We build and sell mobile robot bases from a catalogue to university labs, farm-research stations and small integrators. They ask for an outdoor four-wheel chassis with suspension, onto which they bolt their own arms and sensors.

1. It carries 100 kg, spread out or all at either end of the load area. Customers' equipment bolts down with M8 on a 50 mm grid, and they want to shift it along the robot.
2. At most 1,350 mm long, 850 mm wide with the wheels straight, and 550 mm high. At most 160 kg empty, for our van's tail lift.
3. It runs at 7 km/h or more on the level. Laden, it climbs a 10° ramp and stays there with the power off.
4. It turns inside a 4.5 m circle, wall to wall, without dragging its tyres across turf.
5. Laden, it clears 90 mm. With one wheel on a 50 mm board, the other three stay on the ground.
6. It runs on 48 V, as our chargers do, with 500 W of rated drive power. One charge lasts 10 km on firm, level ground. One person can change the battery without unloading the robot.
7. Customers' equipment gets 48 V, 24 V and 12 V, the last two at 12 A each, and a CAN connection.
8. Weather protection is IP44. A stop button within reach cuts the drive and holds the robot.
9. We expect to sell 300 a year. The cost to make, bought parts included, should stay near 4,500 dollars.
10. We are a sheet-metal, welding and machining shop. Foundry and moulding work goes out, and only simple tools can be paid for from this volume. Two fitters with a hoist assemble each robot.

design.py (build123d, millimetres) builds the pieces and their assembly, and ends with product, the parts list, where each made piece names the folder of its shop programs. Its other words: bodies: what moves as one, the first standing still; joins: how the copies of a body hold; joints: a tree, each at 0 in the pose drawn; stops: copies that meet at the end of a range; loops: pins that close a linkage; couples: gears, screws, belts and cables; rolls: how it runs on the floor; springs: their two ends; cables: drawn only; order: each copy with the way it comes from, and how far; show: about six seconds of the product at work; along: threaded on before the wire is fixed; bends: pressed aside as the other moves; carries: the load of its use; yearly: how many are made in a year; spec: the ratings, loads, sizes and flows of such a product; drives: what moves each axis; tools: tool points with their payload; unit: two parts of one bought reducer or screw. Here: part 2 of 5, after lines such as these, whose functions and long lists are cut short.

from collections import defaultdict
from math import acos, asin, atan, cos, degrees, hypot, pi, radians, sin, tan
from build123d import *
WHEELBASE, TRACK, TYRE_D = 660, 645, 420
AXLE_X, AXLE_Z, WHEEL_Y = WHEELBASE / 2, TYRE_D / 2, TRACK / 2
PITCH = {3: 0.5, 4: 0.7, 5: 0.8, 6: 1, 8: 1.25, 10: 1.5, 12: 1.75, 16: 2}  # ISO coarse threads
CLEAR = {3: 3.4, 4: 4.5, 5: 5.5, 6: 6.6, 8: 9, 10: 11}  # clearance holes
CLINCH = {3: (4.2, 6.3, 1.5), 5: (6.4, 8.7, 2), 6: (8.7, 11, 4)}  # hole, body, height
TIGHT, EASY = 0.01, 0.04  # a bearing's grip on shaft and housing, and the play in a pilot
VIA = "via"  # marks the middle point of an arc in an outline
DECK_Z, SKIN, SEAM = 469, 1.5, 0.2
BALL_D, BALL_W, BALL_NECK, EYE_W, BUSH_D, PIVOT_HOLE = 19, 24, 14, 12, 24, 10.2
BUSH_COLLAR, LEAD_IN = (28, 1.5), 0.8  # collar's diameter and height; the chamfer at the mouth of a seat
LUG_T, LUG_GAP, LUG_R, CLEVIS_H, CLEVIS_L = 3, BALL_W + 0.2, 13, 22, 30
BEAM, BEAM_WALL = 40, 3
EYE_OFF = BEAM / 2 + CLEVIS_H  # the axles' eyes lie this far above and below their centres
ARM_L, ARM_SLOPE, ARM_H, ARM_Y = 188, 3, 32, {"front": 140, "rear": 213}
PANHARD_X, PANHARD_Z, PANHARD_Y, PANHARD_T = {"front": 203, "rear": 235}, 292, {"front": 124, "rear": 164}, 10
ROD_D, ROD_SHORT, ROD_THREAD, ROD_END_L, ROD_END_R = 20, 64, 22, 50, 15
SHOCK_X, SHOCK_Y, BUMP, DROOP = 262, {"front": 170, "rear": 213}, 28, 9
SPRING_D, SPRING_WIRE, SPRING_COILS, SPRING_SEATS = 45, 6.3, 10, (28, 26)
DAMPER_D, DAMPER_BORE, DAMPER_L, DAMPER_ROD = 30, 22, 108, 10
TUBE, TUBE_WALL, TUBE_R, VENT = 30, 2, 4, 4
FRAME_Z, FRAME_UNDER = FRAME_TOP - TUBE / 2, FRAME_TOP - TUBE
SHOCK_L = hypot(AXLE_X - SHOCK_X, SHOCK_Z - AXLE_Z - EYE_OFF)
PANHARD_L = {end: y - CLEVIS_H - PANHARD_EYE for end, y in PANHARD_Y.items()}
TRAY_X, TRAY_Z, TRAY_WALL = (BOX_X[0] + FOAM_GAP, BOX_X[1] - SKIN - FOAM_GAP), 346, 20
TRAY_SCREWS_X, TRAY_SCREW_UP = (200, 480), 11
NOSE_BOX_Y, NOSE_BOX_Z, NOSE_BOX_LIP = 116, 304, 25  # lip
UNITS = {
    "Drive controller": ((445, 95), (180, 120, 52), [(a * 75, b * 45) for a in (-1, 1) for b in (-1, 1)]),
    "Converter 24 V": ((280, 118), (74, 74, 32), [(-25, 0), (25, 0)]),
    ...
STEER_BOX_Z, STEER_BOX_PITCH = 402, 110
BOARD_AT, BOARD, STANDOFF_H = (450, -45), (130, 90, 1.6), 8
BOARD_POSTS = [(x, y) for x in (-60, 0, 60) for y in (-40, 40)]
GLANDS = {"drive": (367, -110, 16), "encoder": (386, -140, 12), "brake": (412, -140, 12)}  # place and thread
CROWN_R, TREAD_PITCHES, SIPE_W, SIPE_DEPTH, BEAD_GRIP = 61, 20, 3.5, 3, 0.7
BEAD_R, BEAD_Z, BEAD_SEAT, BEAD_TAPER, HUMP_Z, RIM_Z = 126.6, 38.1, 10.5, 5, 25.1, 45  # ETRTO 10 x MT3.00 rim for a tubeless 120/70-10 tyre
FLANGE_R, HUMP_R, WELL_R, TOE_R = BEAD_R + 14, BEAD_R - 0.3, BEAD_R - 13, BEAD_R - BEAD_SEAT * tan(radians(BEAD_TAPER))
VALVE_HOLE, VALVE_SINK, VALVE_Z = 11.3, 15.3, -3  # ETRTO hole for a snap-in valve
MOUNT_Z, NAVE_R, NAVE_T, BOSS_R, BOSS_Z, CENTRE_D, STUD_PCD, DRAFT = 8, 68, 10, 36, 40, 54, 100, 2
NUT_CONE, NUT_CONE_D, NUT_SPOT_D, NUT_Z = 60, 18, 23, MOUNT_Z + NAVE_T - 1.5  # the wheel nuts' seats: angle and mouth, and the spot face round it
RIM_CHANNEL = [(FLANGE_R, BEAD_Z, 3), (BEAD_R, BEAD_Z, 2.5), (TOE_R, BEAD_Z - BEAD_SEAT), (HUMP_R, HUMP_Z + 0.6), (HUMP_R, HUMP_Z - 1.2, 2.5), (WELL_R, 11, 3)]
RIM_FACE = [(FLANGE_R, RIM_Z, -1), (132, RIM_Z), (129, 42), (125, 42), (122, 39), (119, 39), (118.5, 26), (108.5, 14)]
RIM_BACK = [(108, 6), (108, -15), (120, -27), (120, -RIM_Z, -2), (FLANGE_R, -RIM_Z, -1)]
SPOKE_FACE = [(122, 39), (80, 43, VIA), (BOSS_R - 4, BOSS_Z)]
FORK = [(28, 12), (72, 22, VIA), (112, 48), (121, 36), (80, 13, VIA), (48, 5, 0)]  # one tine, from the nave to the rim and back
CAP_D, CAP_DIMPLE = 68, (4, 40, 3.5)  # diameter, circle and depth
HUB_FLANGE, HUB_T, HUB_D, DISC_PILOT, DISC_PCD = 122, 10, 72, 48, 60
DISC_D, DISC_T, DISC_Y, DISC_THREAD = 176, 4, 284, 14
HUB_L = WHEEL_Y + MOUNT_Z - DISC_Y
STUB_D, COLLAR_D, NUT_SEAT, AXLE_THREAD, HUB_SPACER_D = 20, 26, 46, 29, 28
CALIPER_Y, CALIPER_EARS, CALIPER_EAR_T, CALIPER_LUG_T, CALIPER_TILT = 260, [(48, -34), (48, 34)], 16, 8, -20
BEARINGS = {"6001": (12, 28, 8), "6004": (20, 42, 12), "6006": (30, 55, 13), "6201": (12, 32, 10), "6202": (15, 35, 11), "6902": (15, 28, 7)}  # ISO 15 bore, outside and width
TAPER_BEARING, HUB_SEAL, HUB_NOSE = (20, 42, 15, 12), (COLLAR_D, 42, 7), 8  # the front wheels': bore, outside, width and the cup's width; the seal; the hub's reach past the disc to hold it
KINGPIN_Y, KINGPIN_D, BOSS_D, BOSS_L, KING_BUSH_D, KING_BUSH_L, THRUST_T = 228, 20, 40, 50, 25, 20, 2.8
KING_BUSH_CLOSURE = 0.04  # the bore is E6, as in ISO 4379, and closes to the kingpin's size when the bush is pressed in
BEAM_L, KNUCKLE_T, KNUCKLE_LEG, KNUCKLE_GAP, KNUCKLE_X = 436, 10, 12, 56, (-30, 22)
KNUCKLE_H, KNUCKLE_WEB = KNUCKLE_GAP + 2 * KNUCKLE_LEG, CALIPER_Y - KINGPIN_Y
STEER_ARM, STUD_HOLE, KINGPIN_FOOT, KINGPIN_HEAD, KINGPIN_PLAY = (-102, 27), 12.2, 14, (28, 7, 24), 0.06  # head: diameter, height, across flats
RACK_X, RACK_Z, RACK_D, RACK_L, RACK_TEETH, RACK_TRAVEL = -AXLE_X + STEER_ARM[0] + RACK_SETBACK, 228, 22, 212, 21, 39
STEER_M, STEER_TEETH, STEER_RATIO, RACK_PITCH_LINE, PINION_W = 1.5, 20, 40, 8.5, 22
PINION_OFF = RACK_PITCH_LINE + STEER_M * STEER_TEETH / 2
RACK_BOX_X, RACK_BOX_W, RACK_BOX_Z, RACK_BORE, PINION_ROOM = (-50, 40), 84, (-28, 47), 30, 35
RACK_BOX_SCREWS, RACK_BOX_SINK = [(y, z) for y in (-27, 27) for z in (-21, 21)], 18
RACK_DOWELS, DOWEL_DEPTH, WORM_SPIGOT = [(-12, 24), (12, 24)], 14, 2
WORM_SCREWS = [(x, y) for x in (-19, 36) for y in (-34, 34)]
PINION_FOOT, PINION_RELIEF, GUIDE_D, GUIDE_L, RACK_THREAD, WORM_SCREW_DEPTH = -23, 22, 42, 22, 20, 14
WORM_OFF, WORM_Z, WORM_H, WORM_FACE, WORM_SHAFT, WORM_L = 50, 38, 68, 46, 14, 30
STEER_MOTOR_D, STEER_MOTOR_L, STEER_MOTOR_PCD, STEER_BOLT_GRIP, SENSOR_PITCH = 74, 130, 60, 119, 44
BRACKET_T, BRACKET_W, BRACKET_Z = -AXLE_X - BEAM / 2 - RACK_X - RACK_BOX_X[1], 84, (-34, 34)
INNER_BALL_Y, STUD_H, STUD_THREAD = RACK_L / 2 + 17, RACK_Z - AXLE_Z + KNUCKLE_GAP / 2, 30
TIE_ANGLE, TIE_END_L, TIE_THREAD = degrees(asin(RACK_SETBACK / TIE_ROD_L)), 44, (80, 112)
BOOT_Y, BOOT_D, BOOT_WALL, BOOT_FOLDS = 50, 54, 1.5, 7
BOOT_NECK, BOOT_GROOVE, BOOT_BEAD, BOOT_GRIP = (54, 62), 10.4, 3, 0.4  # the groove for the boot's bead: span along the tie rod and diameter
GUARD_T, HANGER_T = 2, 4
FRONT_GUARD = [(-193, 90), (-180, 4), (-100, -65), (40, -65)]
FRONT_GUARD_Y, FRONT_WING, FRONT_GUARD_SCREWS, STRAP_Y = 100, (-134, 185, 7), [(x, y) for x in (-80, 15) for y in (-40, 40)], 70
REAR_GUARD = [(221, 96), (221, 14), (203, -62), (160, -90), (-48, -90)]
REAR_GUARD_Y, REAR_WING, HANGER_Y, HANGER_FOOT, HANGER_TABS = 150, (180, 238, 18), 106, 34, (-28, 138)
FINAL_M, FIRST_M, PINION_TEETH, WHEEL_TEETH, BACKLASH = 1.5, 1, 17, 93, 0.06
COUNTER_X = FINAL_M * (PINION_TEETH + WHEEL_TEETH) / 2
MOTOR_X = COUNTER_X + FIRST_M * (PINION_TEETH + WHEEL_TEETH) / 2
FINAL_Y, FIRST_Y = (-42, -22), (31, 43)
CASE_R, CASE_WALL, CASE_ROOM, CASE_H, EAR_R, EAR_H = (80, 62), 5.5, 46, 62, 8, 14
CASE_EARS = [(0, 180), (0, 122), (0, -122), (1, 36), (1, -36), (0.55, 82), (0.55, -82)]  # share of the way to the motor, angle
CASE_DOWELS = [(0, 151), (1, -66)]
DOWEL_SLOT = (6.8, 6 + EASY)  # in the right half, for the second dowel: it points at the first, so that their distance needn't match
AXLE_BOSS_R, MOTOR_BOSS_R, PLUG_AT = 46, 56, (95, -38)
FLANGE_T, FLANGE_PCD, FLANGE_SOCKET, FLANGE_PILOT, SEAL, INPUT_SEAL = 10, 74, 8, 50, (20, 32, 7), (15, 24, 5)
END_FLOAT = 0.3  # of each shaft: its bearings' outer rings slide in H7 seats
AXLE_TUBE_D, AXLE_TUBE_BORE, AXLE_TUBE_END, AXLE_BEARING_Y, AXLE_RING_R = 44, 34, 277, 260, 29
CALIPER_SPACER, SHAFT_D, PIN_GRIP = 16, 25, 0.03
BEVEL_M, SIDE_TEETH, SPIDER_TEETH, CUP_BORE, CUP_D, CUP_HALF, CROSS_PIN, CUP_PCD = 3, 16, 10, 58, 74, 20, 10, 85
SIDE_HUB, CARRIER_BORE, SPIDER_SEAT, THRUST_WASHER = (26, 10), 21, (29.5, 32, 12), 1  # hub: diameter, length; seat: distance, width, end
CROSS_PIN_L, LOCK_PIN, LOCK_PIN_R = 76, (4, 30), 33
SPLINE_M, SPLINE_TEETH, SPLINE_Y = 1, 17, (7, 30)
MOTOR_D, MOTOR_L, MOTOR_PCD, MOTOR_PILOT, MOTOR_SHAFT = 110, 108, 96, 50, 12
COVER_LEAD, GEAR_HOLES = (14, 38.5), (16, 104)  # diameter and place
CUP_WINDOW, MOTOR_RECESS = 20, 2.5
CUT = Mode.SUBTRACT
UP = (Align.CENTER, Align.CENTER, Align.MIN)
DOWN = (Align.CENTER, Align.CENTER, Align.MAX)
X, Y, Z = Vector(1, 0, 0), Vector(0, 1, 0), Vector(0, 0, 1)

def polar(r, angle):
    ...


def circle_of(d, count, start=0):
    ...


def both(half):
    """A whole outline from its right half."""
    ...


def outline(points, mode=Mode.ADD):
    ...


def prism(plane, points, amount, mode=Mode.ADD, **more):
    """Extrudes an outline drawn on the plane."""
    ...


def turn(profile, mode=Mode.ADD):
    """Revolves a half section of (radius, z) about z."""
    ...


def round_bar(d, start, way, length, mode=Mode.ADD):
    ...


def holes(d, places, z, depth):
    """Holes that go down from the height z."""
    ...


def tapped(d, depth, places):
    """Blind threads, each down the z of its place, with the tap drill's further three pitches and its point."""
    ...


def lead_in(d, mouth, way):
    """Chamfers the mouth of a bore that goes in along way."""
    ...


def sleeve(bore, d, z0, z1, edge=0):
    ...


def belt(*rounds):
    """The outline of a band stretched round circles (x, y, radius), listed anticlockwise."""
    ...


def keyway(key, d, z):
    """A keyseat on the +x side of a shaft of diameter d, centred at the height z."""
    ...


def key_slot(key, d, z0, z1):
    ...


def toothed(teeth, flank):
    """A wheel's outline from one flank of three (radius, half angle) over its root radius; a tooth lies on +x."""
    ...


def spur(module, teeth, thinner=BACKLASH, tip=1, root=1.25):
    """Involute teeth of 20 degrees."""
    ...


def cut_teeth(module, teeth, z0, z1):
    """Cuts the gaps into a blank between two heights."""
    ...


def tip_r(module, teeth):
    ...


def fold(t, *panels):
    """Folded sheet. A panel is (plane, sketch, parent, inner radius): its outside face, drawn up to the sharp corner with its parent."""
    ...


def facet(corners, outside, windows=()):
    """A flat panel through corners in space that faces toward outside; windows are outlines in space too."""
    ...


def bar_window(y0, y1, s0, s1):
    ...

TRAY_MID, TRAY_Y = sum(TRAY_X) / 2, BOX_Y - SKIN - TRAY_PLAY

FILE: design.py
def make_tray():
    """Origin: the middle of its underside. Its screws draw the box's sides onto it."""
    # Its four corners are welded shut before coating; the beads are left out
    half, spot = (TRAY_X[1] - TRAY_X[0]) / 2, lambda x, y: (x - TRAY_MID, -y)
    with BuildSketch() as floor:
        Rectangle(2 * half, 2 * TRAY_Y)
        with Locations(*(spot(x + u, y + v) for (x, y), _, screws in UNITS.values() for u, v in screws)):
            Circle(CLEAR[5] / 2, mode=CUT)
        with Locations(spot(*BOARD_AT)), Locations(*BOARD_POSTS):
            Circle(CLINCH[3][0] / 2, mode=CUT)
        for x, y, d in GLANDS.values():
            with Locations(spot(x, y)):
                Circle(d / 2 + 0.15, mode=CUT)
    panels = [(Plane((0, 0, 0), X, -Z), floor.sketch)]
    for s in (-1, 1):
        with BuildSketch() as wall:
            outline(both([(half - SKIN - SEAM, 0), (half - SKIN - SEAM, TRAY_WALL, 3)]))
            with Locations(*((-s * (x - TRAY_MID), TRAY_SCREW_UP) for x in TRAY_SCREWS_X)):
                Circle(CLINCH[5][0] / 2, mode=CUT)
        panels.append((Plane((0, s * TRAY_Y, 0), X * -s, Y * s), wall.sketch, 0, SKIN))
    with BuildSketch() as end:
        outline(both([(TRAY_Y - SKIN - SEAM, 0), (TRAY_Y - SKIN - SEAM, TRAY_WALL)]))
    with BuildPart() as tray:
        fold(SKIN, *panels, *((Plane((e * half, 0, 0), Y * e, X * e), end.sketch, 0, SKIN) for e in (-1, 1)))
    return tray.part


def make_nose_box():
    """Origin: the middle of its lower edge, outside. Its face and both lips are welded to the cross tube."""
    with BuildSketch() as face:
        outline(both([(NOSE_BOX_Y, 0), (NOSE_BOX_Y, FRAME_UNDER - NOSE_BOX_Z - SEAM), (NOSE_BOX_Y - 12, FRAME_UNDER - NOSE_BOX_Z - SEAM), (NOSE_BOX_Y - 12, FRAME_Z - NOSE_BOX_Z + 4)]))
        with Locations((0, STEER_BOX_Z - NOSE_BOX_Z)), GridLocations(STEER_BOX_PITCH, 1, 2, 1):
            Circle(CLEAR[5] / 2, mode=CUT)
    panels = [(Plane((0, 0, 0), -Y, -X), face.sketch)]
    for s in (-1, 1):
        corners = [(0, 0), (0, FRAME_UNDER - NOSE_BOX_Z - SEAM), (NOSE_BOX_LIP, FRAME_UNDER - NOSE_BOX_Z - SEAM), (NOSE_BOX_LIP, 0)]
        panels.append((*facet([(x, s * NOSE_BOX_Y, z) for x, z in corners], Y * s), 0, SKIN))
    with BuildPart() as box:
        fold(SKIN, *panels)
    return box.part


def make_control_board():
    with BuildPart() as board:
        with BuildSketch():
            Rectangle(*BOARD[:2])
            with Locations(*BOARD_POSTS):
                Circle(1.6, mode=CUT)
        extrude(amount=BOARD[2])
    return board.part


# ---------------------------------------------------------------- wheels
def make_tyre():
    """Its beads are drawn as moulded, before the rim stretches them."""
    centre = TYRE_D / 2 - CROWN_R
    crown = lambda angle, r=CROWN_R: (centre + polar(r, angle)[0], polar(r, angle)[1])
    outside = [(TYRE_D / 2 - SIPE_DEPTH, 2), crown(2.5), (*crown(40), VIA), crown(75), crown(76, CROWN_R - 1), (150, 54.5, VIA), (FLANGE_R + 0.5, RIM_Z + 1),
               (FLANGE_R + 0.5, BEAD_Z, 3), (BEAD_R - BEAD_GRIP, BEAD_Z, 3), (TOE_R - BEAD_GRIP, BEAD_Z - BEAD_SEAT)]
    inside = [(FLANGE_R + 1, 32), (158, 50, VIA), crown(55, CROWN_R - 8)]
    half = outside + inside
    other = [(r, -z, *how) for r, z, *how in reversed(half)]
    with BuildPart() as sipes:
        for angle, start, sweep in ((20, 0, 5.5), (38, 1.5, 7)):
            with BuildSketch(Plane.XZ.rotated((0, 0, start))):
                with Locations(crown(angle)):
                    Rectangle(2 * SIPE_DEPTH, SIPE_W, rotation=angle)
            revolve(axis=Axis.Z, revolution_arc=sweep)
        r, z = crown(50)
        slant = Plane(Rot(0, 0, 14) * Pos(r, 0, z) * Rot(0, 40, 0) * Rot(0, 0, -34) * Rot(90, 0, 0))
        prism(slant, [(-25, 4), (-25, -SIPE_DEPTH - 3.5), (0, -SIPE_DEPTH, VIA), (25, -SIPE_DEPTH - 3.5), (25, 4)], SIPE_W / 2, both=True)
    with BuildPart() as tyre:
        turn([*half, (*crown(0, CROWN_R - 10), VIA), *other])
        with PolarLocations(0, TREAD_PITCHES, 4):
            add([*sipes.solids(), *(s.mirror(Plane.XY).rotate(Axis.Z, 180 / TREAD_PITCHES) for s in sipes.solids())], mode=CUT)
    return tyre.part


RIM_BARREL = [*((r, -z, *how) for r, z, *how in RIM_CHANNEL), *RIM_CHANNEL[::-1], *RIM_FACE, *RIM_BACK]


def rim_spider(back):
    """Nave, boss and four forked spokes, drafted up from the height back."""
    with BuildPart() as spider:
        fork = [*FORK, *((p[0], -p[1], *p[2:]) for p in reversed(FORK))]
        with BuildSketch(Plane.XY.offset(RIM_Z)) as top:
            outline(fork)
        with BuildPart(mode=Mode.PRIVATE) as spoke:
            extrude(top.sketch, back - RIM_Z, taper=-DRAFT * 0.75)
        with PolarLocations(0, 4):
            add(spoke.part)
        turn([(BOSS_R - 4, back), (WELL_R - 2, back), (WELL_R - 2, 14), (122, 25), *SPOKE_FACE], Mode.INTERSECT)
        turn([(0, back), (NAVE_R + 1 + (MOUNT_Z - back) / NAVE_T, back), (NAVE_R, MOUNT_Z + NAVE_T, 3), (BOSS_R + 1, MOUNT_Z + NAVE_T, 3), (BOSS_R, BOSS_Z + 1, 1), (0, BOSS_Z + 1)])
    return spider.part


VALVE_SEAT = Plane((*polar(WELL_R, 45), VALVE_Z), z_dir=(*polar(1, 45), 0))  # in the well, between two spokes


def make_rim():
    with BuildPart() as rim:
        turn(RIM_BARREL)
        add(rim_spider(MOUNT_Z))
        turn([(0, MOUNT_Z - 1), (CENTRE_D / 2 + 1, MOUNT_Z - 1), (CENTRE_D / 2 + 1, MOUNT_Z), (CENTRE_D / 2, MOUNT_Z + 1), (CENTRE_D / 2, RIM_Z), (0, RIM_Z)], CUT)
        with Locations(*((x, y, NUT_Z) for x, y in circle_of(STUD_PCD, 4, 45))):
            Cylinder(NUT_SPOT_D / 2, NAVE_T, align=UP, mode=CUT)
            CounterSinkHole(CLEAR[10] / 2, NUT_CONE_D / 2, NAVE_T, NUT_CONE)
        with Locations(VALVE_SEAT):
            CounterSinkHole(VALVE_HOLE / 2, VALVE_SINK / 2, 10, 90)
    return rim.part


CENTRE_CAP = [(0, 9), (16, 7.8, VIA), (CAP_D / 2 - 3, 4), (CAP_D / 2, 2), (CAP_D / 2, 0), (CENTRE_D / 2 + 0.045, 0), (CENTRE_D / 2 + 0.045, -9, -0.8), (CENTRE_D / 2 - 3, -9), (CENTRE_D / 2 - 3, 1), (0, 1)]


def make_centre_cap():
    with BuildPart() as cap:
        turn(CENTRE_CAP)
        holes(CAP_DIMPLE[0], circle_of(CAP_DIMPLE[1], 6), CENTRE_CAP[0][1], CAP_DIMPLE[2])
    return cap.part


def hub_outside(nose, start=0):
    """Origin: the disc's inner face. nose: the corners between it and the bore; start: the height of the hub's inner end."""
    return [*nose, (DISC_PILOT / 2 - EASY, start, -0.5), (DISC_PILOT / 2 - EASY, DISC_T), (HUB_D / 2, DISC_T, -0.5), (HUB_D / 2, HUB_L - HUB_T, 2), (HUB_FLANGE / 2, HUB_L - HUB_T, -1),
            (HUB_FLANGE / 2, HUB_L, -1), (CENTRE_D / 2 - EASY, HUB_L), (CENTRE_D / 2 - EASY, HUB_L + 8, -1)]


WHEEL_BORE, WHEEL_BEARING = BEARINGS["6004"][1] - TIGHT, BEARINGS["6004"][2]
HUB_BORE = BEARINGS["6004"][1] - 0.02  # N7: these outer rings turn, and sit in aluminium
FRONT_HUB = [*hub_outside([(HUB_BORE / 2, -HUB_NOSE, -0.5)], -HUB_NOSE), (HUB_BORE / 2, HUB_L + 8, -0.5), (HUB_BORE / 2, NUT_SEAT - TAPER_BEARING[2]), (18.5, NUT_SEAT - TAPER_BEARING[2]),
             (18.5, TAPER_BEARING[2]), (HUB_BORE / 2, TAPER_BEARING[2])]
REAR_HUB = [*hub_outside([(STUB_D / 2, 0, -0.5)]), (WHEEL_BORE / 2, HUB_L + 8, -0.5), (WHEEL_BORE / 2, NUT_SEAT), (STUB_D / 2, NUT_SEAT, -0.5)]


def hub(profile):
    with BuildPart() as body:
        turn(profile)
        holes(10, circle_of(STUD_PCD, 4, 45), HUB_L, HUB_T)
        tapped(6, DISC_THREAD, [Pos(x, y, DISC_T) * Rot(180, 0, 0) for x, y in circle_of(DISC_PCD, 4, 45)])
    return body.part


def make_front_hub():
    return hub(FRONT_HUB)


def make_rear_hub():
    with BuildPart() as body:
        add(hub(REAR_HUB))
        key_slot("6x6x32", STUB_D, 0, NUT_SEAT)
    return body.part


def make_grease_cap():
    """Origin: the front hub's outer end. It covers the axle nut; its rim stands out over the hub's chamfer, to be prised off."""
    seat, rim = HUB_BORE / 2 + 0.03, CENTRE_D / 2 - 0.5
    with BuildPart() as cap:
        turn([(19.5, -6), (seat, -6, -0.5), (seat, 0), (rim, 0), (rim, 1.5), (21, 1.5), (21, 20, 2), (0, 20), (0, 18.5), (19.5, 18.5, 1)])
    return cap.part


def make_hub_spacer():
    """Carries the axle nut's clamp from the rear hub to the wheel bearing."""
    with BuildPart() as spacer:
        turn(sleeve(STUB_D + 0.2, HUB_SPACER_D, 0, DISC_Y - AXLE_BEARING_Y - WHEEL_BEARING, 0.3))
    return spacer.part


def make_brake_disc():
    with BuildPart() as disc:
        with BuildSketch():
            Circle(DISC_D / 2)
            Circle(DISC_PILOT / 2 + 0.1, mode=CUT)
            for d, places in ((CLEAR[6], circle_of(DISC_PCD, 4, 45)), (22, circle_of(98, 8)), (6, circle_of(140, 12)), (6, circle_of(158, 12, 15))):
                with Locations(*places):
                    Circle(d / 2, mode=CUT)
        extrude(amount=DISC_T)
    return disc.part


def make_caliper():
    """Origin: on the wheel's axis, in the plane of its ears; it straddles the disc on +x."""
    disc = DISC_Y - CALIPER_Y
    with BuildPart() as caliper:
        prism(Plane.XY, [(64, -30, 6), (80, -44, 6), (96, -40), (104, 0, VIA), (96, 40), (80, 44, 6), (64, 30, 6)], 44)
        for x, y in CALIPER_EARS:
            prism(Plane.XY, belt((x, y, 9), (76, y * 0.8, 11)), CALIPER_EAR_T)
        turn(sleeve(0, DISC_D + 4, disc - 0.3, disc + DISC_T + 0.3), CUT)
        with Locations((84, 0, 0)):
            Cylinder(18, 22, align=DOWN)
        for y in (-27, 27):  # the guide pins' bosses, and the ribs that tie them to the cylinder
            round_bar(13, (86, y, 0), -Z, 12)
            round_bar(9, (86, y, 0), -Z, 16)
        with Locations((86, 0, 0)):
            Box(4, 54, 10, align=DOWN)
        with PolarLocations(104, 4, -15, 30, endpoint=True):  # flutes across the bridge
            Cylinder(3, 44, align=UP, mode=CUT)
        holes(8, CALIPER_EARS, CALIPER_EAR_T, CALIPER_EAR_T)
    return caliper.part


# ---------------------------------------------------------------- suspension
def make_trailing_arm():
    with BuildPart() as arm:
        with BuildSketch():
            with Locations((ARM_L / 2, 0)):
                SlotCenterToCenter(ARM_L, ARM_H + 2)
        extrude(amount=EYE_W / 2, both=True)
        for x in (0, ARM_L):
            holes(BUSH_D, [(x, 0)], EYE_W, 2 * EYE_W)
            lead_in(BUSH_D, (x, 0, EYE_W / 2), -Z)
    return arm.part


def link_rod(centres):
    length = round(centres) - ROD_SHORT
    with BuildPart() as rod:
        turn([(0, 0), (ROD_D / 2, 0, -1), (ROD_D / 2, length, -1), (0, length)])
        tapped(12, ROD_THREAD, [Rot(180, 0, 0), Pos(0, 0, length)])
    return rod.part


def make_torque_rod():
    return link_rod(ARM_L)


def make_front_lateral_rod():
    return link_rod(PANHARD_L["front"])


def make_rear_lateral_rod():
    return link_rod(PANHARD_L["rear"])


def make_pivot_ball():
    """The inner ring of a spherical bearing, with shoulders that fill the clevis."""
    neck = (BALL_D ** 2 - BALL_NECK ** 2) ** 0.5 / 2
    with BuildPart() as ball:
        turn([(5.03, -BALL_W / 2), (BALL_NECK / 2, -BALL_W / 2), (BALL_NECK / 2, -neck), (BALL_D / 2, 0, VIA), (BALL_NECK / 2, neck), (BALL_NECK / 2, BALL_W / 2), (5.03, BALL_W / 2)])
    return ball.part


def ball_seat(way=Z):
    """Hollows an eye at the origin for a pivot ball, flared so that the ball can tilt."""
    lip = 3.5
    with BuildPart() as room:
        r = ((BALL_D / 2 + 0.04) ** 2 - lip ** 2) ** 0.5
        turn([(0, -EYE_W), (r + 4, -EYE_W), (r, -lip), (BALL_D / 2 + 0.04, 0, VIA), (r, lip), (r + 4, EYE_W), (0, EYE_W)])
    add(Plane((0, 0, 0), z_dir=way) * room.part, mode=CUT)


def make_bush_shell():
    with BuildPart() as shell:
        turn(sleeve(10, BUSH_D + 0.05, -EYE_W / 2, EYE_W / 2 + 1, 0.4))
        turn(sleeve(10, BUSH_COLLAR[0], EYE_W / 2, EYE_W / 2 + BUSH_COLLAR[1]))
        ball_seat()
    return shell.part


def make_rod_end():
    """Its shank runs along z and its bolt along y."""
    with BuildPart() as end:
        round_bar(2 * ROD_END_R, (0, -EYE_W / 2 - 0.5, 0), Y, EYE_W + 1)
        turn([(0, 10), (6, 10), (6, ROD_END_L, -1), (0, ROD_END_L)])
        ball_seat(Y)
    return end.part


def damper_eye(seat):
    round_bar(28, (0, -EYE_W / 2 - 0.5, 0), Y, EYE_W + 1)
    turn([(0, 11), (6, 11), (6, 17), (SPRING_D / 2 - 4, seat - 6), (SPRING_D / 2 + 1, seat - 4), (SPRING_D / 2 + 1, seat), (0, seat)])
    ball_seat(Y)


PISTON_TOP, PISTON_H = DAMPER_L - 10 - DROOP, 8


def make_damper_body():
    with BuildPart() as body:
        damper_eye(SPRING_SEATS[0])
        turn([(0, SPRING_SEATS[0]), (DAMPER_D / 2, SPRING_SEATS[0]), (DAMPER_D / 2, DAMPER_L, -2), (DAMPER_ROD / 2 + 0.04, DAMPER_L), (DAMPER_ROD / 2 + 0.04, PISTON_TOP + DROOP),
              (DAMPER_BORE / 2, PISTON_TOP + DROOP), (DAMPER_BORE / 2, PISTON_TOP - PISTON_H - BUMP), (0, PISTON_TOP - PISTON_H - BUMP)])
    return body.part


def make_damper_rod():
    top = SHOCK_L - PISTON_TOP
    with BuildPart() as rod:
        damper_eye(SPRING_SEATS[1])
        turn([(0, SPRING_SEATS[1]), (14, SPRING_SEATS[1]), (11, SPRING_SEATS[1] + 12), (DAMPER_ROD / 2, SPRING_SEATS[1] + 12), (DAMPER_ROD / 2, top),
              (DAMPER_BORE / 2 - 0.04, top), (DAMPER_BORE / 2 - 0.04, top + PISTON_H), (0, top + PISTON_H)])
    return rod.part


SPRING_L = SHOCK_L - sum(SPRING_SEATS)


def make_coil_spring():
    with BuildPart() as spring:
        with BuildLine() as coil:
            Helix(SPRING_L / SPRING_COILS, SPRING_L, (SPRING_D - SPRING_WIRE) / 2)
        with BuildSketch(Plane(coil.line @ 0, z_dir=coil.line % 0)):
            Circle(SPRING_WIRE / 2)
        sweep(is_frenet=True)
        Box(2 * SPRING_D, 2 * SPRING_D, SPRING_L, align=UP, mode=Mode.INTERSECT)
    return spring.part


def axle_plate(ends, thickness, bores=()):
    """A plate that slides over the rear axle's tube: a ring with straps to the given (x, y, radius)."""
    with BuildPart() as plate:
        with BuildSketch():
            Circle(AXLE_RING_R)
            for x, y, r in ends:
                outline(belt((0, 0, min(r + 1, 16)), (x, y, r)))
            Circle(AXLE_TUBE_D / 2 + 0.15, mode=CUT)
            for d, places in bores:
                with Locations(*places):
                    Circle(d / 2, mode=CUT)
        extrude(amount=thickness)
    return plate.part


def make_spring_lug():
    return axle_plate([(0, s * EYE_OFF, LUG_R + 1) for s in (-1, 1)], LUG_T, [(PIVOT_HOLE, [(0, EYE_OFF), (0, -EYE_OFF)])])


def make_link_lug():
    return axle_plate([(0, EYE_OFF, LUG_R + 1)], LUG_T, [(PIVOT_HOLE, [(0, EYE_OFF)])])


def make_caliper_lug():
    return axle_plate([(x, y, 10) for x, y in CALIPER_EARS], CALIPER_LUG_T, [(CLEAR[8], CALIPER_EARS)])


PANHARD_REACH = {end: (AXLE_X - x, PANHARD_Z - AXLE_Z) for end, x in PANHARD_X.items()}


def make_rear_lateral_arm():
    """Its top is cut flat, to clear the tray at full bump."""
    x, y = PANHARD_REACH["rear"]
    with BuildPart() as arm:
        add(axle_plate([(x, y, 26)], PANHARD_T))
        split(bisect_by=Plane.XZ.offset(-y - 19))
    return arm.part


def make_front_lateral_arm():
    """Origin: the beam's centre; it stands on the beam's rear face."""
    x, y = PANHARD_REACH["front"]
    with BuildPart() as arm:
        prism(Plane.XY, [(BEAM / 2, 4 - BEAM / 2), (BEAM / 2 + 22, 4 - BEAM / 2, 10), (x + 21, y - 24, 10), (x + 21, y + 21, 8), (x - 21, y + 21, 8), (x - 30, y - 22, 20),
                         (BEAM / 2 + 12, BEAM / 2 - 4, 10), (BEAM / 2, BEAM / 2 - 4)], PANHARD_T)
    return arm.part

def guard_hanger(side):
    """A rib that runs under the motor and up behind the guard's face. Origin: the axle's centre; y is up, and the feet point along z."""
    _, knee, chin, heel, _ = REAR_GUARD
    floor, half, room, inside = heel[1] + GUARD_T, 16, MOTOR_D / 2 + 5, GUARD_T + 1
    (x0, x1), back = HANGER_TABS, knee[0] - inside
    round_motor = lambda angle, *how: (MOTOR_X + polar(room, angle)[0], polar(room, angle)[1], *how)
    with BuildSketch() as web:
        Circle(AXLE_RING_R)
        outline([(-15, 0), (-15, -42), (x0 - half, floor + 24), (x0 - half, floor), (x1 + half, floor), (x1 + half, floor + 9), (chin[0] - inside, chin[1] + 2), (back, knee[1]), (back, 56, 4),
                 (back - 14, 56, 4), round_motor(0), round_motor(-65, VIA), round_motor(-130), (25, 14)])
        outline([(6, -42, 5), (66, -48, 5), (84, floor + 16, 4), (-8, floor + 16, 4)], CUT)
        Circle(AXLE_TUBE_D / 2 + 0.15, mode=CUT)
        with Locations(polar(FLANGE_PCD / 2, -45)):  # for the key to the flange's screw
            Circle(6, mode=CUT)
    feet = [(*facet([(x - half, floor, 0), (x + half, floor, 0), (x + half, floor, HANGER_FOOT), (x - half, floor, HANGER_FOOT)], -Y), 0, HANGER_T) for x in HANGER_TABS]
    with BuildPart() as hanger:
        fold(HANGER_T, (Plane((0, 0, 0), -X, -Z), web.sketch.mirror(Plane.YZ)), *feet)
        for x in HANGER_TABS:
            round_bar(CLINCH[6][0], (x, floor, HANGER_FOOT - 10), Y, HANGER_T, CUT)
        if side > 0:
            mirror(about=Plane.YZ, mode=Mode.REPLACE)
    return hanger.part


def make_left_guard_hanger():
    return guard_hanger(-1)


def make_right_guard_hanger():
    return guard_hanger(1)


def make_caliper_spacer():
    with BuildPart() as spacer:
        turn(sleeve(8.5, 16, 0, CALIPER_SPACER, 0.3))
    return spacer.part


# ---------------------------------------------------------------- front axle
def make_beam():
    with BuildPart() as beam:
        with BuildSketch(Plane.YZ):
            RectangleRounded(BEAM, BEAM, TUBE_R)
            RectangleRounded(BEAM - 2 * BEAM_WALL, BEAM - 2 * BEAM_WALL, TUBE_R - BEAM_WALL, mode=CUT)
        extrude(amount=BEAM_L / 2, both=True)
        holes(BOSS_D, [(-KINGPIN_Y, 0), (KINGPIN_Y, 0)], BEAM, 2 * BEAM)
        holes(VENT, [(0, 0)], BEAM / 2, BEAM / 2)
    return beam.part


def make_kingpin_boss():
    with BuildPart() as boss:
        turn(sleeve(KING_BUSH_D, BOSS_D, -BOSS_L / 2, BOSS_L / 2, 0.5))
        round_bar(6, (0, 0, 0), -X, BOSS_D, CUT)  # for the grease nipple
    return boss.part


def make_kingpin_bush():
    bore, outside = (KINGPIN_D + KING_BUSH_CLOSURE) / 2, KING_BUSH_D / 2 + 0.025
    with BuildPart() as bush:
        turn([(bore, THRUST_T, -0.5), (16, THRUST_T), (16, 0), (outside, 0), (outside, -KING_BUSH_L, -0.5), (bore, -KING_BUSH_L, -0.3)])
    return bush.part


def threaded_end(d, shoulder, length, way=1):
    """The corners of a shaft's threaded end past its shoulder, with the relief."""
    relief, core = 2 * PITCH[d], d / 2 - 0.75 * PITCH[d]
    corners = [(core, 0), (core, relief), (d / 2, relief), (d / 2, length, -0.7 * PITCH[d]), (0, length)]
    return [(r, shoulder + way * z, *how) for r, z, *how in corners]


KINGPIN_THREAD_Z, KINGPIN_THREAD = 1 - KNUCKLE_H / 2, 21


def make_kingpin():
    """Origin: the axle's height. Its foot fits the steering arm's reamed hole, and its shoulder is drawn down on the arm."""
    (head, high, flats), top, shoulder = KINGPIN_HEAD, KNUCKLE_H / 2 + 0.5, -KNUCKLE_GAP / 2
    r, foot = (KINGPIN_D - KINGPIN_PLAY) / 2, (KINGPIN_FOOT - EASY) / 2
    with BuildPart() as pin:
        turn([(0, top + high), (head / 2, top + high, -1.5), (head / 2, top), (r, top), (r, shoulder, -0.3), (foot, shoulder), (foot, KINGPIN_THREAD_Z, -0.5),
              *threaded_end(12, KINGPIN_THREAD_Z, KINGPIN_THREAD, -1)])
        Box(2 * head, flats, 4 * top, mode=Mode.INTERSECT)
    return pin.part


def make_knuckle_web():
    """It carries the spindle and the caliper. Origin: the spindle's axis on its outer face; x points aft."""
    (x0, x1), half, (ex, ey) = KNUCKLE_X, KNUCKLE_GAP / 2, CALIPER_EARS[1]
    side = [(x0, half), (x1 + 8, half, 2), (ex - 11, ey + 11, 9), (ex + 10, ey + 11, 9)]
    with BuildPart() as web:
        prism(Plane.XY, side + [(p[0], -p[1], *p[2:]) for p in reversed(side)], -KNUCKLE_T)
        holes(STUB_D, [(0, 0)], 0, KNUCKLE_T)
        holes(CLEAR[8], CALIPER_EARS, 0, KNUCKLE_T)
    return web.part


def make_knuckle_top():
    """Origin: the kingpin's axis, halfway through the plate; y points to the wheel."""
    (x0, x1), lap = KNUCKLE_X, KNUCKLE_WEB + 6
    with BuildPart() as top:
        prism(Plane.XY, [(x1, lap, 3), (x0, lap, 3), (x0, 14, 10), (-13, -16, 15), (x1 - 6, -16, 15), (x1, 14, 10)], KNUCKLE_LEG / 2, both=True)
        holes(KINGPIN_D, [(0, 0)], KNUCKLE_LEG, 2 * KNUCKLE_LEG)
    return top.part


def make_steering_arm():
    """The knuckle's lower leg. Origin and axes as for its top."""
    (x0, x1), lap, (ax, ay) = KNUCKLE_X, KNUCKLE_WEB + 6, STEER_ARM
    with BuildPart() as arm:
        prism(Plane.XY, [(x1, lap, 3), (x0, lap), (ax - 15, ay + 15, 14), (ax - 15, ay - 14, 14), (x0 + 8, -17, 30), (x1 - 4, -17, 15), (x1, 14, 10)], KNUCKLE_LEG / 2, both=True)
        holes(STUD_HOLE, [STEER_ARM], KNUCKLE_LEG, 2 * KNUCKLE_LEG)
        holes(KINGPIN_FOOT, [(0, 0)], KNUCKLE_LEG, 2 * KNUCKLE_LEG)
    return arm.part


def make_spindle():
    """Origin: the shoulder behind the inner bearing."""
    web, r = CALIPER_Y - DISC_Y, (STUB_D + TIGHT) / 2
    with BuildPart() as spindle:
        turn([(0, web - KNUCKLE_T + 1), (STUB_D / 2 - 0.05, web - KNUCKLE_T + 1, -1), (STUB_D / 2 - 0.05, web), (COLLAR_D / 2, web), (COLLAR_D / 2, 0, -0.3), (r, 0), (r, NUT_SEAT - 4, -0.5),
              *threaded_end(16, NUT_SEAT - 4, AXLE_THREAD)])
    return spindle.part


def make_bearing_spacer():
    """Ground to each hub, so that its bearings keep 0.02 to 0.05 of end play under the nut's full torque."""
    with BuildPart() as spacer:
        turn(sleeve(STUB_D + 0.2, COLLAR_D - 1, 0, NUT_SEAT - 2 * TAPER_BEARING[2], 0.3))
    return spacer.part


def make_gear_bracket():
    """Origin: the rack housing's rear face at the rack's height; it lies on the beam's front face, and the housing's dowels drop into its two slots."""
    low, high = BRACKET_Z
    with BuildPart() as bracket:
        with BuildSketch(Plane.YZ):
            outline(both([(BRACKET_W / 2, low, 3), (BRACKET_W / 2, high, 6)]))
            with Locations(*RACK_DOWELS):
                outline(both([(3.1, -3, 3), (3.1, high - RACK_DOWELS[0][1] - 2), (6.1, high - RACK_DOWELS[0][1] + 1)]), CUT)
            with Locations(*RACK_BOX_SCREWS):
                Circle(3, mode=CUT)
        extrude(amount=BRACKET_T)
    return bracket.part


def make_guard_strap():
    """Its legs run forward under the boots and up behind the guard's face. Origin: the beam's centre."""
    _, (knee_x, knee_z), (heel_x, heel_z), _ = FRONT_GUARD
    floor, x0, x1, under = heel_z + GUARD_T, FRONT_GUARD_SCREWS[0][0] - 12, FRONT_GUARD_SCREWS[-1][0] + 12, -BEAM / 2
    leg = [(x0, floor), (x1, floor), (x1, floor + 22), (16, under), (-16, under), (-30, under - 4), (-128, under - 4), (knee_x + 30, knee_z), (knee_x + 10, 62), (knee_x - 5.5, 62), (knee_x + 3, knee_z + 1),
           (heel_x - 7, floor + 9), (x0, floor + 9)]
    legs = [(*facet([(x, s * STRAP_Y, z) for x, z in leg], Y * s), 0, HANGER_T) for s in (-1, 1)]
    with BuildPart() as strap:
        fold(HANGER_T, facet([(x, y, floor) for x, y in bar_window(x0, x1, -STRAP_Y, STRAP_Y)], -Z, [([(x, y, floor) for x, y in bar_window(x0 + 28, x1 - 28, -44, 44)], 8)]), *legs)
        holes(CLINCH[6][0], FRONT_GUARD_SCREWS, floor + HANGER_T, HANGER_T)
    return strap.part


PINION_LOW, PINION_HIGH = BEARINGS["6001"], BEARINGS["6004"]
PINION_FOOT_D, PINION_FLOAT = PINION_LOW[0] - TIGHT, 0.3  # g6: the foot slides in the lower bearing, and its shoulder stands clear of it


def make_rack_housing():
    """Origin: the middle of the rack's axis."""
    (x0, x1), (z0, z1), pinion = RACK_BOX_X, RACK_BOX_Z, [(-PINION_OFF, 0)]
    with BuildPart() as housing:
        prism(Plane.XZ, [(x0, z0), (x1, z0), (x1, z1), (x0, z1)], RACK_BOX_W / 2, both=True)
        holes(PINION_HIGH[1] - TIGHT, pinion, z1, PINION_HIGH[2] + WORM_SPIGOT)
        holes(PINION_ROOM, pinion, z1, z1 - PINION_FOOT - PINION_LOW[2])
        holes(PINION_LOW[1] - TIGHT, pinion, z1, z1 - PINION_FOOT)
        holes(PINION_RELIEF, pinion, z1, z1 - PINION_FOOT + 1.5)
        round_bar(RACK_BORE, (0, -RACK_BOX_W / 2, 0), Y, RACK_BOX_W, CUT)
        lead_in(PINION_HIGH[1], (-PINION_OFF, 0, z1), -Z)
        lead_in(PINION_LOW[1], (-PINION_OFF, 0, PINION_FOOT + PINION_LOW[2]), -Z)
        for s in (-1, 1):
            lead_in(RACK_BORE, (0, s * RACK_BOX_W / 2, 0), Y * -s)
        for y, z in RACK_DOWELS:
            round_bar(6 - PIN_GRIP, (x1, y, z), -X, DOWEL_DEPTH, CUT)
            round_bar(5.8, (x1, y, z), -X, DOWEL_DEPTH + 1, CUT)
            lead_in(6, (x1, y, z), -X)
        for y, z in RACK_BOX_SCREWS:
            round_bar(CLEAR[6], (x0, y, z), X, x1 - x0, CUT)
            round_bar(11, (x0, y, z), X, RACK_BOX_SINK, CUT)
        tapped(6, WORM_SCREW_DEPTH, [Pos(x - PINION_OFF, y, z1) for x, y in WORM_SCREWS])
    return housing.part


def make_rack_guide():
    """Origin: the housing's side. Its collar seats the boot, and stops the rack 2 mm past the controller's limit."""
    bore, seat = RACK_D / 2 + 0.04, RACK_BORE / 2 + 0.025
    with BuildPart() as guide:
        turn([(bore, -GUIDE_L, -0.5), (seat, -GUIDE_L, -0.8), (seat, 0), (GUIDE_D / 2, 0), (GUIDE_D / 2, GUIDE_L + 1, -1), (bore, GUIDE_L + 1, -0.5)])
    return guide.part


def make_rack():
    """Along z; its teeth point to +x, with a gap in the middle."""
    pitch, slope, root, tip = pi * STEER_M, tan(radians(20)), RACK_PITCH_LINE - 1.25 * STEER_M, RACK_PITCH_LINE + STEER_M
    width = lambda x: (pitch / 2 + BACKLASH) / 2 + (x - RACK_PITCH_LINE) * slope
    with BuildPart() as rack:
        turn([(0, -RACK_L / 2), (RACK_D / 2, -RACK_L / 2, -1), (RACK_D / 2, RACK_L / 2, -1), (0, RACK_L / 2)])
        with BuildSketch(Plane.XZ):
            with Locations((RACK_D, 0)):
                Rectangle(2 * (RACK_D - tip), (RACK_TEETH + 1) * pitch)
            with GridLocations(1, pitch, 1, RACK_TEETH):
                outline([(root, -width(root)), (tip, -width(tip)), (tip, width(tip)), (root, width(root))])
        extrude(amount=RACK_D, both=True, mode=CUT)
        tapped(12, RACK_THREAD, [Pos(0, 0, RACK_L / 2), Pos(0, 0, -RACK_L / 2) * Rot(180, 0, 0)])
    return rack.part


WORM_KEY_Z = RACK_BOX_Z[1] + WORM_Z - 8


def make_steering_pinion():
    """Origin: the rack's height. The upper bearing locates it."""
    foot, neck, tip = PINION_FOOT + PINION_LOW[2] + PINION_FLOAT, RACK_BOX_Z[1] - WORM_SPIGOT - PINION_HIGH[2], tip_r(STEER_M, STEER_TEETH)
    low, high, top = PINION_FOOT_D / 2, (PINION_HIGH[0] + TIGHT) / 2, WORM_KEY_Z + 17
    with BuildPart() as pinion:
        turn([(0, PINION_FOOT + 0.5), (low, PINION_FOOT + 0.5, -0.5), (low, foot), (8, foot), (8, -PINION_W / 2), (tip, -PINION_W / 2), (tip, PINION_W / 2), (12.5, PINION_W / 2),
              (12.5, neck), (high, neck), (high, neck + PINION_HIGH[2], -0.5), (WORM_SHAFT / 2 - TIGHT, neck + PINION_HIGH[2]), (WORM_SHAFT / 2 - TIGHT, top, -1), (0, top)])
        cut_teeth(STEER_M, STEER_TEETH, -PINION_W / 2, PINION_W / 2)
        keyway("5x5x25", WORM_SHAFT, WORM_KEY_Z)
    return pinion.part


def make_worm_box():
    """Origin: the pinion's axis on the rack housing. Its spigot centres it and holds the upper bearing down; the motor's flange looks aft."""
    with BuildPart() as box:
        xs, ys = sorted({x for x, _ in WORM_SCREWS}), max(y for _, y in WORM_SCREWS)
        prism(Plane.XY, [(xs[0] - 7, -ys - 8, 7), (xs[1] + 8, -ys - 8, 7), (xs[1] + 8, ys + 8, 7), (xs[0] - 7, ys + 8, 7)], WORM_H)
        turn([(18.5, 0), (18.5, -WORM_SPIGOT), ((PINION_HIGH[1] - TIGHT - EASY) / 2, -WORM_SPIGOT, -0.4), ((PINION_HIGH[1] - TIGHT - EASY) / 2, 0)])
        turn([(0, 14), (46, 14, 5), (46, WORM_H - 8, 5), (0, WORM_H - 8)])
        round_bar(44, (-42, -WORM_OFF, WORM_Z), X, WORM_FACE + 42)
        round_bar(STEER_MOTOR_D, (WORM_FACE - 14, -WORM_OFF, WORM_Z), X, 14)
        with Locations(*((x, -WORM_OFF - 8, WORM_Z) for x in (-24, -6, 12))):
            Box(4, 32, 52)
        holes(CLEAR[6], WORM_SCREWS, WORM_H, WORM_H)
        holes(12, WORM_SCREWS, WORM_H + 20, 20)
        holes(30, [(0, 0)], WORM_H, WORM_H)
        turn(sleeve(0, 68, WORM_Z - 9, WORM_Z + 9), CUT)
        round_bar(37, (-WORM_L / 2, -WORM_OFF, WORM_Z), X, WORM_L, CUT)
        round_bar(20, (-38, -WORM_OFF, WORM_Z), X, WORM_FACE + 38, CUT)
        for y, z in circle_of(STEER_MOTOR_PCD, 2, 90):
            round_bar(6, (WORM_FACE, y - WORM_OFF, z + WORM_Z), -X, 14, CUT)
        holes(3, circle_of(SENSOR_PITCH, 2), WORM_H, 8)
    return box.part


def make_worm_wheel():
    with BuildPart() as wheel:
        turn([(WORM_SHAFT / 2, 2), (14.95, 2), (14.95, WORM_Z - 8.9), (33.8, WORM_Z - 8.9), (31.5, WORM_Z, VIA), (33.8, WORM_Z + 8.9), (14.95, WORM_Z + 8.9),
              (14.95, WORM_H - 1), (3, WORM_H - 1), (3, WORM_H + 8), (0, WORM_H + 8), (0, WORM_H - 12), (WORM_SHAFT / 2, WORM_H - 12)])
        key_slot("5x5x25", WORM_SHAFT, 2, WORM_H - 12)
    return wheel.part


def make_worm():
    """Origin: the motor's face; its hollow end takes the motor's flatted shaft."""
    with BuildPart() as worm:
        turn(sleeve(0, 19.9, -37 - WORM_FACE, -1))
        turn(sleeve(0, 36.6, 0.1 - WORM_L / 2 - WORM_FACE, WORM_L / 2 - 0.1 - WORM_FACE))
        with BuildSketch():
            flatted(11)
        extrude(amount=-24, mode=CUT)
    return worm.part


def flatted(d):
    Circle(d / 2)
    with Locations((d - 1.2, 0)):
        Rectangle(d, d, mode=CUT)


def make_steering_stator():
    """Origin: its flange; two tie bolts pass through it."""
    r = STEER_MOTOR_D / 2
    with BuildPart() as stator:
        turn([(5.55, 0), (r + 1, 0), (r + 1, 8), (r, 8), (r, STEER_MOTOR_L - 12), (r + 1, STEER_MOTOR_L - 12), (r + 1, STEER_MOTOR_L, 4), (0, STEER_MOTOR_L), (0, STEER_MOTOR_L - 5),
              (5.55, STEER_MOTOR_L - 5), (5.55, STEER_MOTOR_L - 20), (22, STEER_MOTOR_L - 20), (22, 14), (5.55, 14)])
        bolts = circle_of(STEER_MOTOR_PCD, 2, 90)
        holes(CLEAR[6], bolts, STEER_MOTOR_L, STEER_MOTOR_L)
        holes(11, bolts, STEER_MOTOR_L, STEER_MOTOR_L - STEER_BOLT_GRIP)
    return stator.part


def make_steering_rotor():
    with BuildPart() as rotor:
        turn([(0, 0), (5.5, 0), (5.5, 14.1), (21.5, 14.1), (21.5, STEER_MOTOR_L - 20.1), (5.5, STEER_MOTOR_L - 20.1), (5.5, STEER_MOTOR_L - 6), (0, STEER_MOTOR_L - 6)])
        with BuildSketch():
            flatted(11)
        extrude(amount=-22)
    return rotor.part


def make_angle_sensor():
    with BuildPart() as sensor:
        with BuildSketch():
            SlotOverall(52, 14)
        extrude(amount=3)
        Cylinder(17, 20, align=UP)
        holes(8, [(0, 0)], 10, 10)
        holes(CLEAR[3], circle_of(SENSOR_PITCH, 2), 3, 3)
    return sensor.part


TIE_BALL = 18


def make_tie_socket():
    """Origin: the inner ball; its stud screws into the rack, toward -z, by the hexagon."""
    face = RACK_L / 2 - INNER_BALL_Y
    with BuildPart() as socket:
        turn([(0, face - 16), (6, face - 16, -1), (6, face), (13, face), (13, 5, -1), (9, 5), (8, 3.5), (0, 3.5)])
        hexagon(27, face, 12)
        Sphere(TIE_BALL / 2 + 0.04, mode=CUT)
    return socket.part


def make_tie_rod():
    """Origin: its inner ball; it runs along z, and is turned by two flats to set the toe. A groove takes the boot along."""
    start, end = BOOT_NECK[0] - 1.5, BOOT_NECK[1] + 0.2
    with BuildPart() as rod:
        Sphere(TIE_BALL / 2)
        turn([(0, 0), (4.5, 0), (4.5, 14), (6, 18), (6, start), (BOOT_GROOVE / 2, start), (BOOT_GROOVE / 2, end), (6, end), (6, TIE_THREAD[1], -1), (0, TIE_THREAD[1])])
        with Locations(*((0, s * 6, (BOOT_NECK[1] + TIE_THREAD[0]) / 2) for s in (-1, 1))):
            Box(12, 2, 12, mode=CUT)
    return rod.part


def make_tie_rod_end():
    """Origin: the outer ball; its shank points to -z, and the joint opens toward -y."""
    with BuildPart() as end:
        turn([(0, -TIE_END_L), (9, -TIE_END_L, -1), (9, -12), (0, -12)])
        hexagon(19, -TIE_END_L, 10)
        holes(12, [(0, 0)], 26 - TIE_END_L, 26)
        with BuildPart(mode=Mode.PRIVATE) as head:
            turn([(0, 12), (15, 12, -2), (15, -5, -1), (9, -5), (8, -3.5), (0, -3.5)])
        with Locations(Rot(-90, 0, 0)):
            add(head.part)
            Sphere(TIE_BALL / 2 + 0.04, mode=CUT)
    return end.part


def make_ball_stud():
    with BuildPart() as stud:
        Sphere(TIE_BALL / 2)
        turn([(0, 0), (5.5, 0), (5.5, -13), (9, -20), (11, -STUD_H), (6, -STUD_H), (6, -STUD_H - STUD_THREAD, -1), (0, -STUD_H - STUD_THREAD)])
    return stud.part


def make_boot():
    """Origin: its wide end. It bends toward +x with the tie rod; both ends are drawn as moulded, before they are stretched on."""
    ball, seat, neck, wall = INNER_BALL_Y - BOOT_Y, GUIDE_D / 2 - BOOT_GRIP, BOOT_GROOVE / 2 - BOOT_GRIP, BOOT_WALL
    step = (ball + BOOT_NECK[0] - 28) / BOOT_FOLDS / 2
    folds = [(BOOT_D / 2 - (6 if k % 2 else 0) - max(0, k - 9), 18 + k * step) for k in range(2 * BOOT_FOLDS)]
    outside = [(seat + wall, 0), (seat + wall, 15), *folds, *((neck + BOOT_BEAD, ball + along) for along in BOOT_NECK)]
    inside = [(seat, -1), *((r - wall, along) for r, along in outside[1:-2]), (neck + BOOT_BEAD - wall, ball + BOOT_NECK[0] - 1), (neck, ball + BOOT_NECK[0]),
              (neck, ball + BOOT_NECK[1] + 1)]

    def ring(r, along):
        lean = TIE_ANGLE * min(1, max(0, (along - ball) / 40 + 0.5))
        z, x = polar(along - ball, TIE_ANGLE * (along > ball))
        return Wire.make_circle(r, Plane(Pos(x, 0, ball + z) * Rot(0, lean, 0)))

    with BuildPart() as boot:
        add(Solid.make_loft([ring(*section) for section in outside], True))
        add(Solid.make_loft([ring(*section) for section in inside], True), mode=CUT)
    return boot.part


def make_boot_clip():
    bore = GUIDE_D + 2 * BOOT_WALL - 0.9
    with BuildPart() as clip:
        turn(sleeve(bore, bore + 1.4, 0, 7))
        with Locations((bore / 2 + 0.3, 0, 0)):
            Box(3, 7, 7, align=(Align.MIN, Align.CENTER, Align.MIN))
    return clip.part


# ---------------------------------------------------------------- transaxle; its shafts' z is the robot's y
def case_spot(share, angle, out=7):
    """Where an ear of the case lies: just outside its wall."""
    x, y = polar(CASE_R[0] + share * (CASE_R[1] - CASE_R[0]) + out, angle)
    return x + share * MOTOR_X, y


CASE_SCREW_SPOTS = [case_spot(*ear) for ear in CASE_EARS]
FLANGE_SCREWS, MOTOR_SCREWS = circle_of(FLANGE_PCD, 4, 45), [(MOTOR_X + x, y) for x, y in circle_of(MOTOR_PCD, 4, 45)]
CARRIER_BEARING, SHAFT_BEARING, NOSE_BEARING, TAIL_BEARING = (BEARINGS[number] for number in ("6006", "6202", "6902", "6201"))


def case_dowels(side):
    return [(x, -side * y) for x, y in (case_spot(*ear) for ear in CASE_DOWELS)]


def dowel_slot():
    (x0, y0), (x1, y1) = case_dowels(1)
    return Pos(x1, y1) * Rot(0, 0, degrees(atan((y1 - y0) / (x1 - x0))))


def case_bosses(side):
    """(x, y, radius) of the bosses on a half's outside."""
    return [(0, 0, AXLE_BOSS_R), (COUNTER_X, 0, 24)] + ([(MOTOR_X, 0, MOTOR_BOSS_R)] if side < 0 else [(MOTOR_X, 0, 23), (*PLUG_AT, 11)])


def drafted(r, z):
    return r - z * tan(radians(DRAFT))


def case_band(less, z):
    return belt((0, 0, drafted(CASE_R[0] - less, z)), (MOTOR_X, 0, drafted(CASE_R[1] - less, z)))


def case_room(stock=0):
    """The room for the gears, which a sand core forms."""
    with BuildPart() as room:
        prism(Plane.XY.offset(-stock), case_band(CASE_WALL, -stock), CASE_ROOM + stock, taper=DRAFT)
        fillet(room.faces().sort_by(Axis.Z)[-1].edges(), 3)
    return room.part


def case_outside(side, stock=0):
    """A half of the case as cast, with stock on the joint face and the bosses. Origin: the axle's centre on the joint face."""
    base, roof = Plane.XY.offset(-stock), CASE_ROOM + CASE_WALL + 0.5
    with BuildPart() as case:
        prism(base, case_band(0, -stock), roof + stock, taper=DRAFT)
        fillet(case.faces().sort_by(Axis.Z)[-1].edges(), 6)
        for x, y, r in case_bosses(side):
            foot = [(drafted(r, CASE_ROOM - CASE_H), CASE_ROOM)] if r == MOTOR_BOSS_R else [(r + 4, CASE_ROOM), (r + 4, roof), (drafted(r, roof - CASE_H), roof, 3)]
            with BuildPart(mode=Mode.PRIVATE) as boss:
                turn([(0, CASE_ROOM), *foot, (drafted(r, stock), CASE_H + stock), (0, CASE_H + stock)])
            add(Pos(x, y) * boss.part)
        for share, angle in CASE_EARS + [(share, -side * angle) for share, angle in CASE_DOWELS]:
            prism(base, belt((*case_spot(share, angle, -8), drafted(EAR_R + 7, -stock)), (*case_spot(share, angle), drafted(EAR_R + 1.5, -stock))), EAR_H + stock, taper=DRAFT)
    return case.part


def case_seats(side):
    """(x, diameter, depth from the joint face) of each bearing's seat, with the diameter and depth of the bore behind its shoulder."""
    seat = lambda x, bearing: (x, bearing[1], CASE_ROOM + bearing[2] + END_FLOAT * (side > 0))
    blind = lambda x, bearing: (*seat(x, bearing), bearing[1] - 6, CASE_ROOM + bearing[2] + 1.5)
    motor = (*seat(MOTOR_X, NOSE_BEARING), INPUT_SEAL[1] - 3, CASE_H) if side < 0 else blind(MOTOR_X, TAIL_BEARING)
    return [(*seat(0, CARRIER_BEARING), FLANGE_PILOT, CASE_H), blind(COUNTER_X, SHAFT_BEARING), motor]


def case_half(side):
    with BuildPart() as case:
        add(case_outside(side))
        add(case_room(), mode=CUT)
        for x, d, depth, behind, floor in case_seats(side):
            round_bar(d, (x, 0, 0), Z, depth, CUT)
            round_bar(behind, (x, 0, 0), Z, floor, CUT)
            lead_in(d, (x, 0, CASE_ROOM), Z)
        lead_in(FLANGE_PILOT, (0, 0, CASE_H), -Z)
        for x, y in case_dowels(side):
            lead_in(6, (x, y, 0), Z)
        holes(8, FLANGE_SCREWS, CASE_H, CASE_H)
        holes(6 if side < 0 else CLEAR[6], CASE_SCREW_SPOTS, EAR_H, EAR_H)
        holes(6 - PIN_GRIP * (side < 0), case_dowels(side), EAR_H, EAR_H)
        if side < 0:
            holes(6, MOTOR_SCREWS, CASE_H, CASE_H)
            holes(MOTOR_PILOT, [(MOTOR_X, 0)], CASE_H, MOTOR_RECESS)
            holes(INPUT_SEAL[1], [(MOTOR_X, 0)], CASE_H, MOTOR_RECESS + INPUT_SEAL[2])
            lead_in(INPUT_SEAL[1], (MOTOR_X, 0, CASE_H - MOTOR_RECESS), -Z)
        else:
            holes(10, [PLUG_AT], CASE_H, CASE_H)
            with BuildSketch(dowel_slot()):
                SlotOverall(*DOWEL_SLOT)
            extrude(amount=EAR_H, mode=CUT)
    return case.part


def make_left_case():
    return case_half(-1)


def make_right_case():
    return case_half(1)


def carrier_journal(way):
    """The corners of a carrier's journal, from its shoulder to the seat of the side gear's hub. The half shaft passes through with room to spare."""
    r, end, floor = (CARRIER_BEARING[0] + TIGHT) / 2, CASE_ROOM + CARRIER_BEARING[2] - 0.5, CUP_HALF + SIDE_HUB[1]
    return [(18, way * CASE_ROOM), (r, way * CASE_ROOM), (r, way * end, -0.5), (CARRIER_BORE / 2, way * end, -1), (CARRIER_BORE / 2, way * floor), (SIDE_HUB[0] / 2, way * floor),
            (SIDE_HUB[0] / 2, way * CUP_HALF, -0.5)]


def make_final_gear():
    """Closes the differential's cup, and carries its left journal."""
    (y0, y1), tip, pilot = FINAL_Y, tip_r(FINAL_M, WHEEL_TEETH), CUP_BORE / 2 - 0.02
    with BuildPart() as gear:
        turn([(pilot, -CUP_HALF, -0.5), (pilot, y1), (tip, y1), (tip, y0), (18, y0, 2), *carrier_journal(-1)])
        cut_teeth(FINAL_M, WHEEL_TEETH, y0, y1)
        holes(6, circle_of(CUP_PCD, 6, 30), y1, y1 - y0)
        holes(GEAR_HOLES[0], circle_of(GEAR_HOLES[1], 6), y1, y1 - y0)
    return gear.part


CUP_FLANGE, SPIDER_SEAT_R = 8, 5.5


def make_differential_cup():
    face = FINAL_Y[1]
    with BuildPart() as cup:
        turn([(CUP_BORE / 2, face, -0.5), (CUP_PCD / 2 + 6.5, face), (CUP_PCD / 2 + 6.5, face + CUP_FLANGE), (CUP_D / 2, face + CUP_FLANGE), (CUP_D / 2, CUP_HALF + 7, -2), (18, CUP_HALF + 7),
              *carrier_journal(1), (CUP_BORE / 2, CUP_HALF)])
        with BuildSketch(Plane.XY.offset(face)) as seats:  # flat, for the spider gears' thrust washers
            RectangleRounded(2 * SPIDER_SEAT[0], SPIDER_SEAT[1], SPIDER_SEAT_R)
        extrude(seats.sketch, SPIDER_SEAT[2] - face, mode=CUT)
        round_bar(CROSS_PIN, (-CUP_D, 0, 0), X, 2 * CUP_D, CUT)
        round_bar(LOCK_PIN[0], (LOCK_PIN_R, 0, face), Z, LOCK_PIN[1] + 0.5, CUT)
        round_bar(CUP_WINDOW, (0, -CUP_D, 0), Y, 2 * CUP_D, CUT)
        holes(CLEAR[6], circle_of(CUP_PCD, 6, 30), face + CUP_FLANGE, CUP_FLANGE)
    return cup.part


def make_cross_pin():
    """Along z about its middle; the spring pin that locks it passes along x."""
    r, half = CROSS_PIN / 2 - TIGHT, CROSS_PIN_L / 2
    with BuildPart() as pin:
        turn([(0, -half), (r, -half, -0.8), (r, half, -0.8), (0, half)])
        round_bar(LOCK_PIN[0] + 0.1, (-CROSS_PIN, 0, LOCK_PIN_R), X, 2 * CROSS_PIN, CUT)
    return pin.part


def bevel_teeth(teeth, mate, start):
    """Straight bevel teeth of 25 degrees whose cones meet at the origin and open toward +z."""
    cone, reach = atan(teeth / mate), BEVEL_M * hypot(teeth, mate) / 2
    base, root, tip = asin(sin(cone) * cos(radians(25))), cone - 1.15 * BEVEL_M / reach, cone + 0.9 * BEVEL_M / reach
    involute = lambda a: acos(min(1, cos(a) / cos(base))) / sin(base) - acos(min(1, tan(base) / tan(a)))
    half = lambda a: degrees((pi / 2 - 0.05) / teeth + involute(cone) - involute(a))
    foot = max(base, root)
    flank = [(tan(root), half(foot)), *((tan(a), half(a)) for a in (foot, (foot + tip) / 2, tip))]
    with BuildPart() as gear:
        for height in (4, reach):
            with BuildSketch(Plane.XY.offset(height).rotated((0, 0, start))):
                outline(toothed(teeth, [(r * height, a) for r, a in flank]))
        loft(ruled=True)
    return gear.part


def spline_bore(z0, z1):
    prism(Plane.XY.offset(z0), spur(SPLINE_M, SPLINE_TEETH, -0.06, 1.15, 0.9), z1 - z0, CUT)
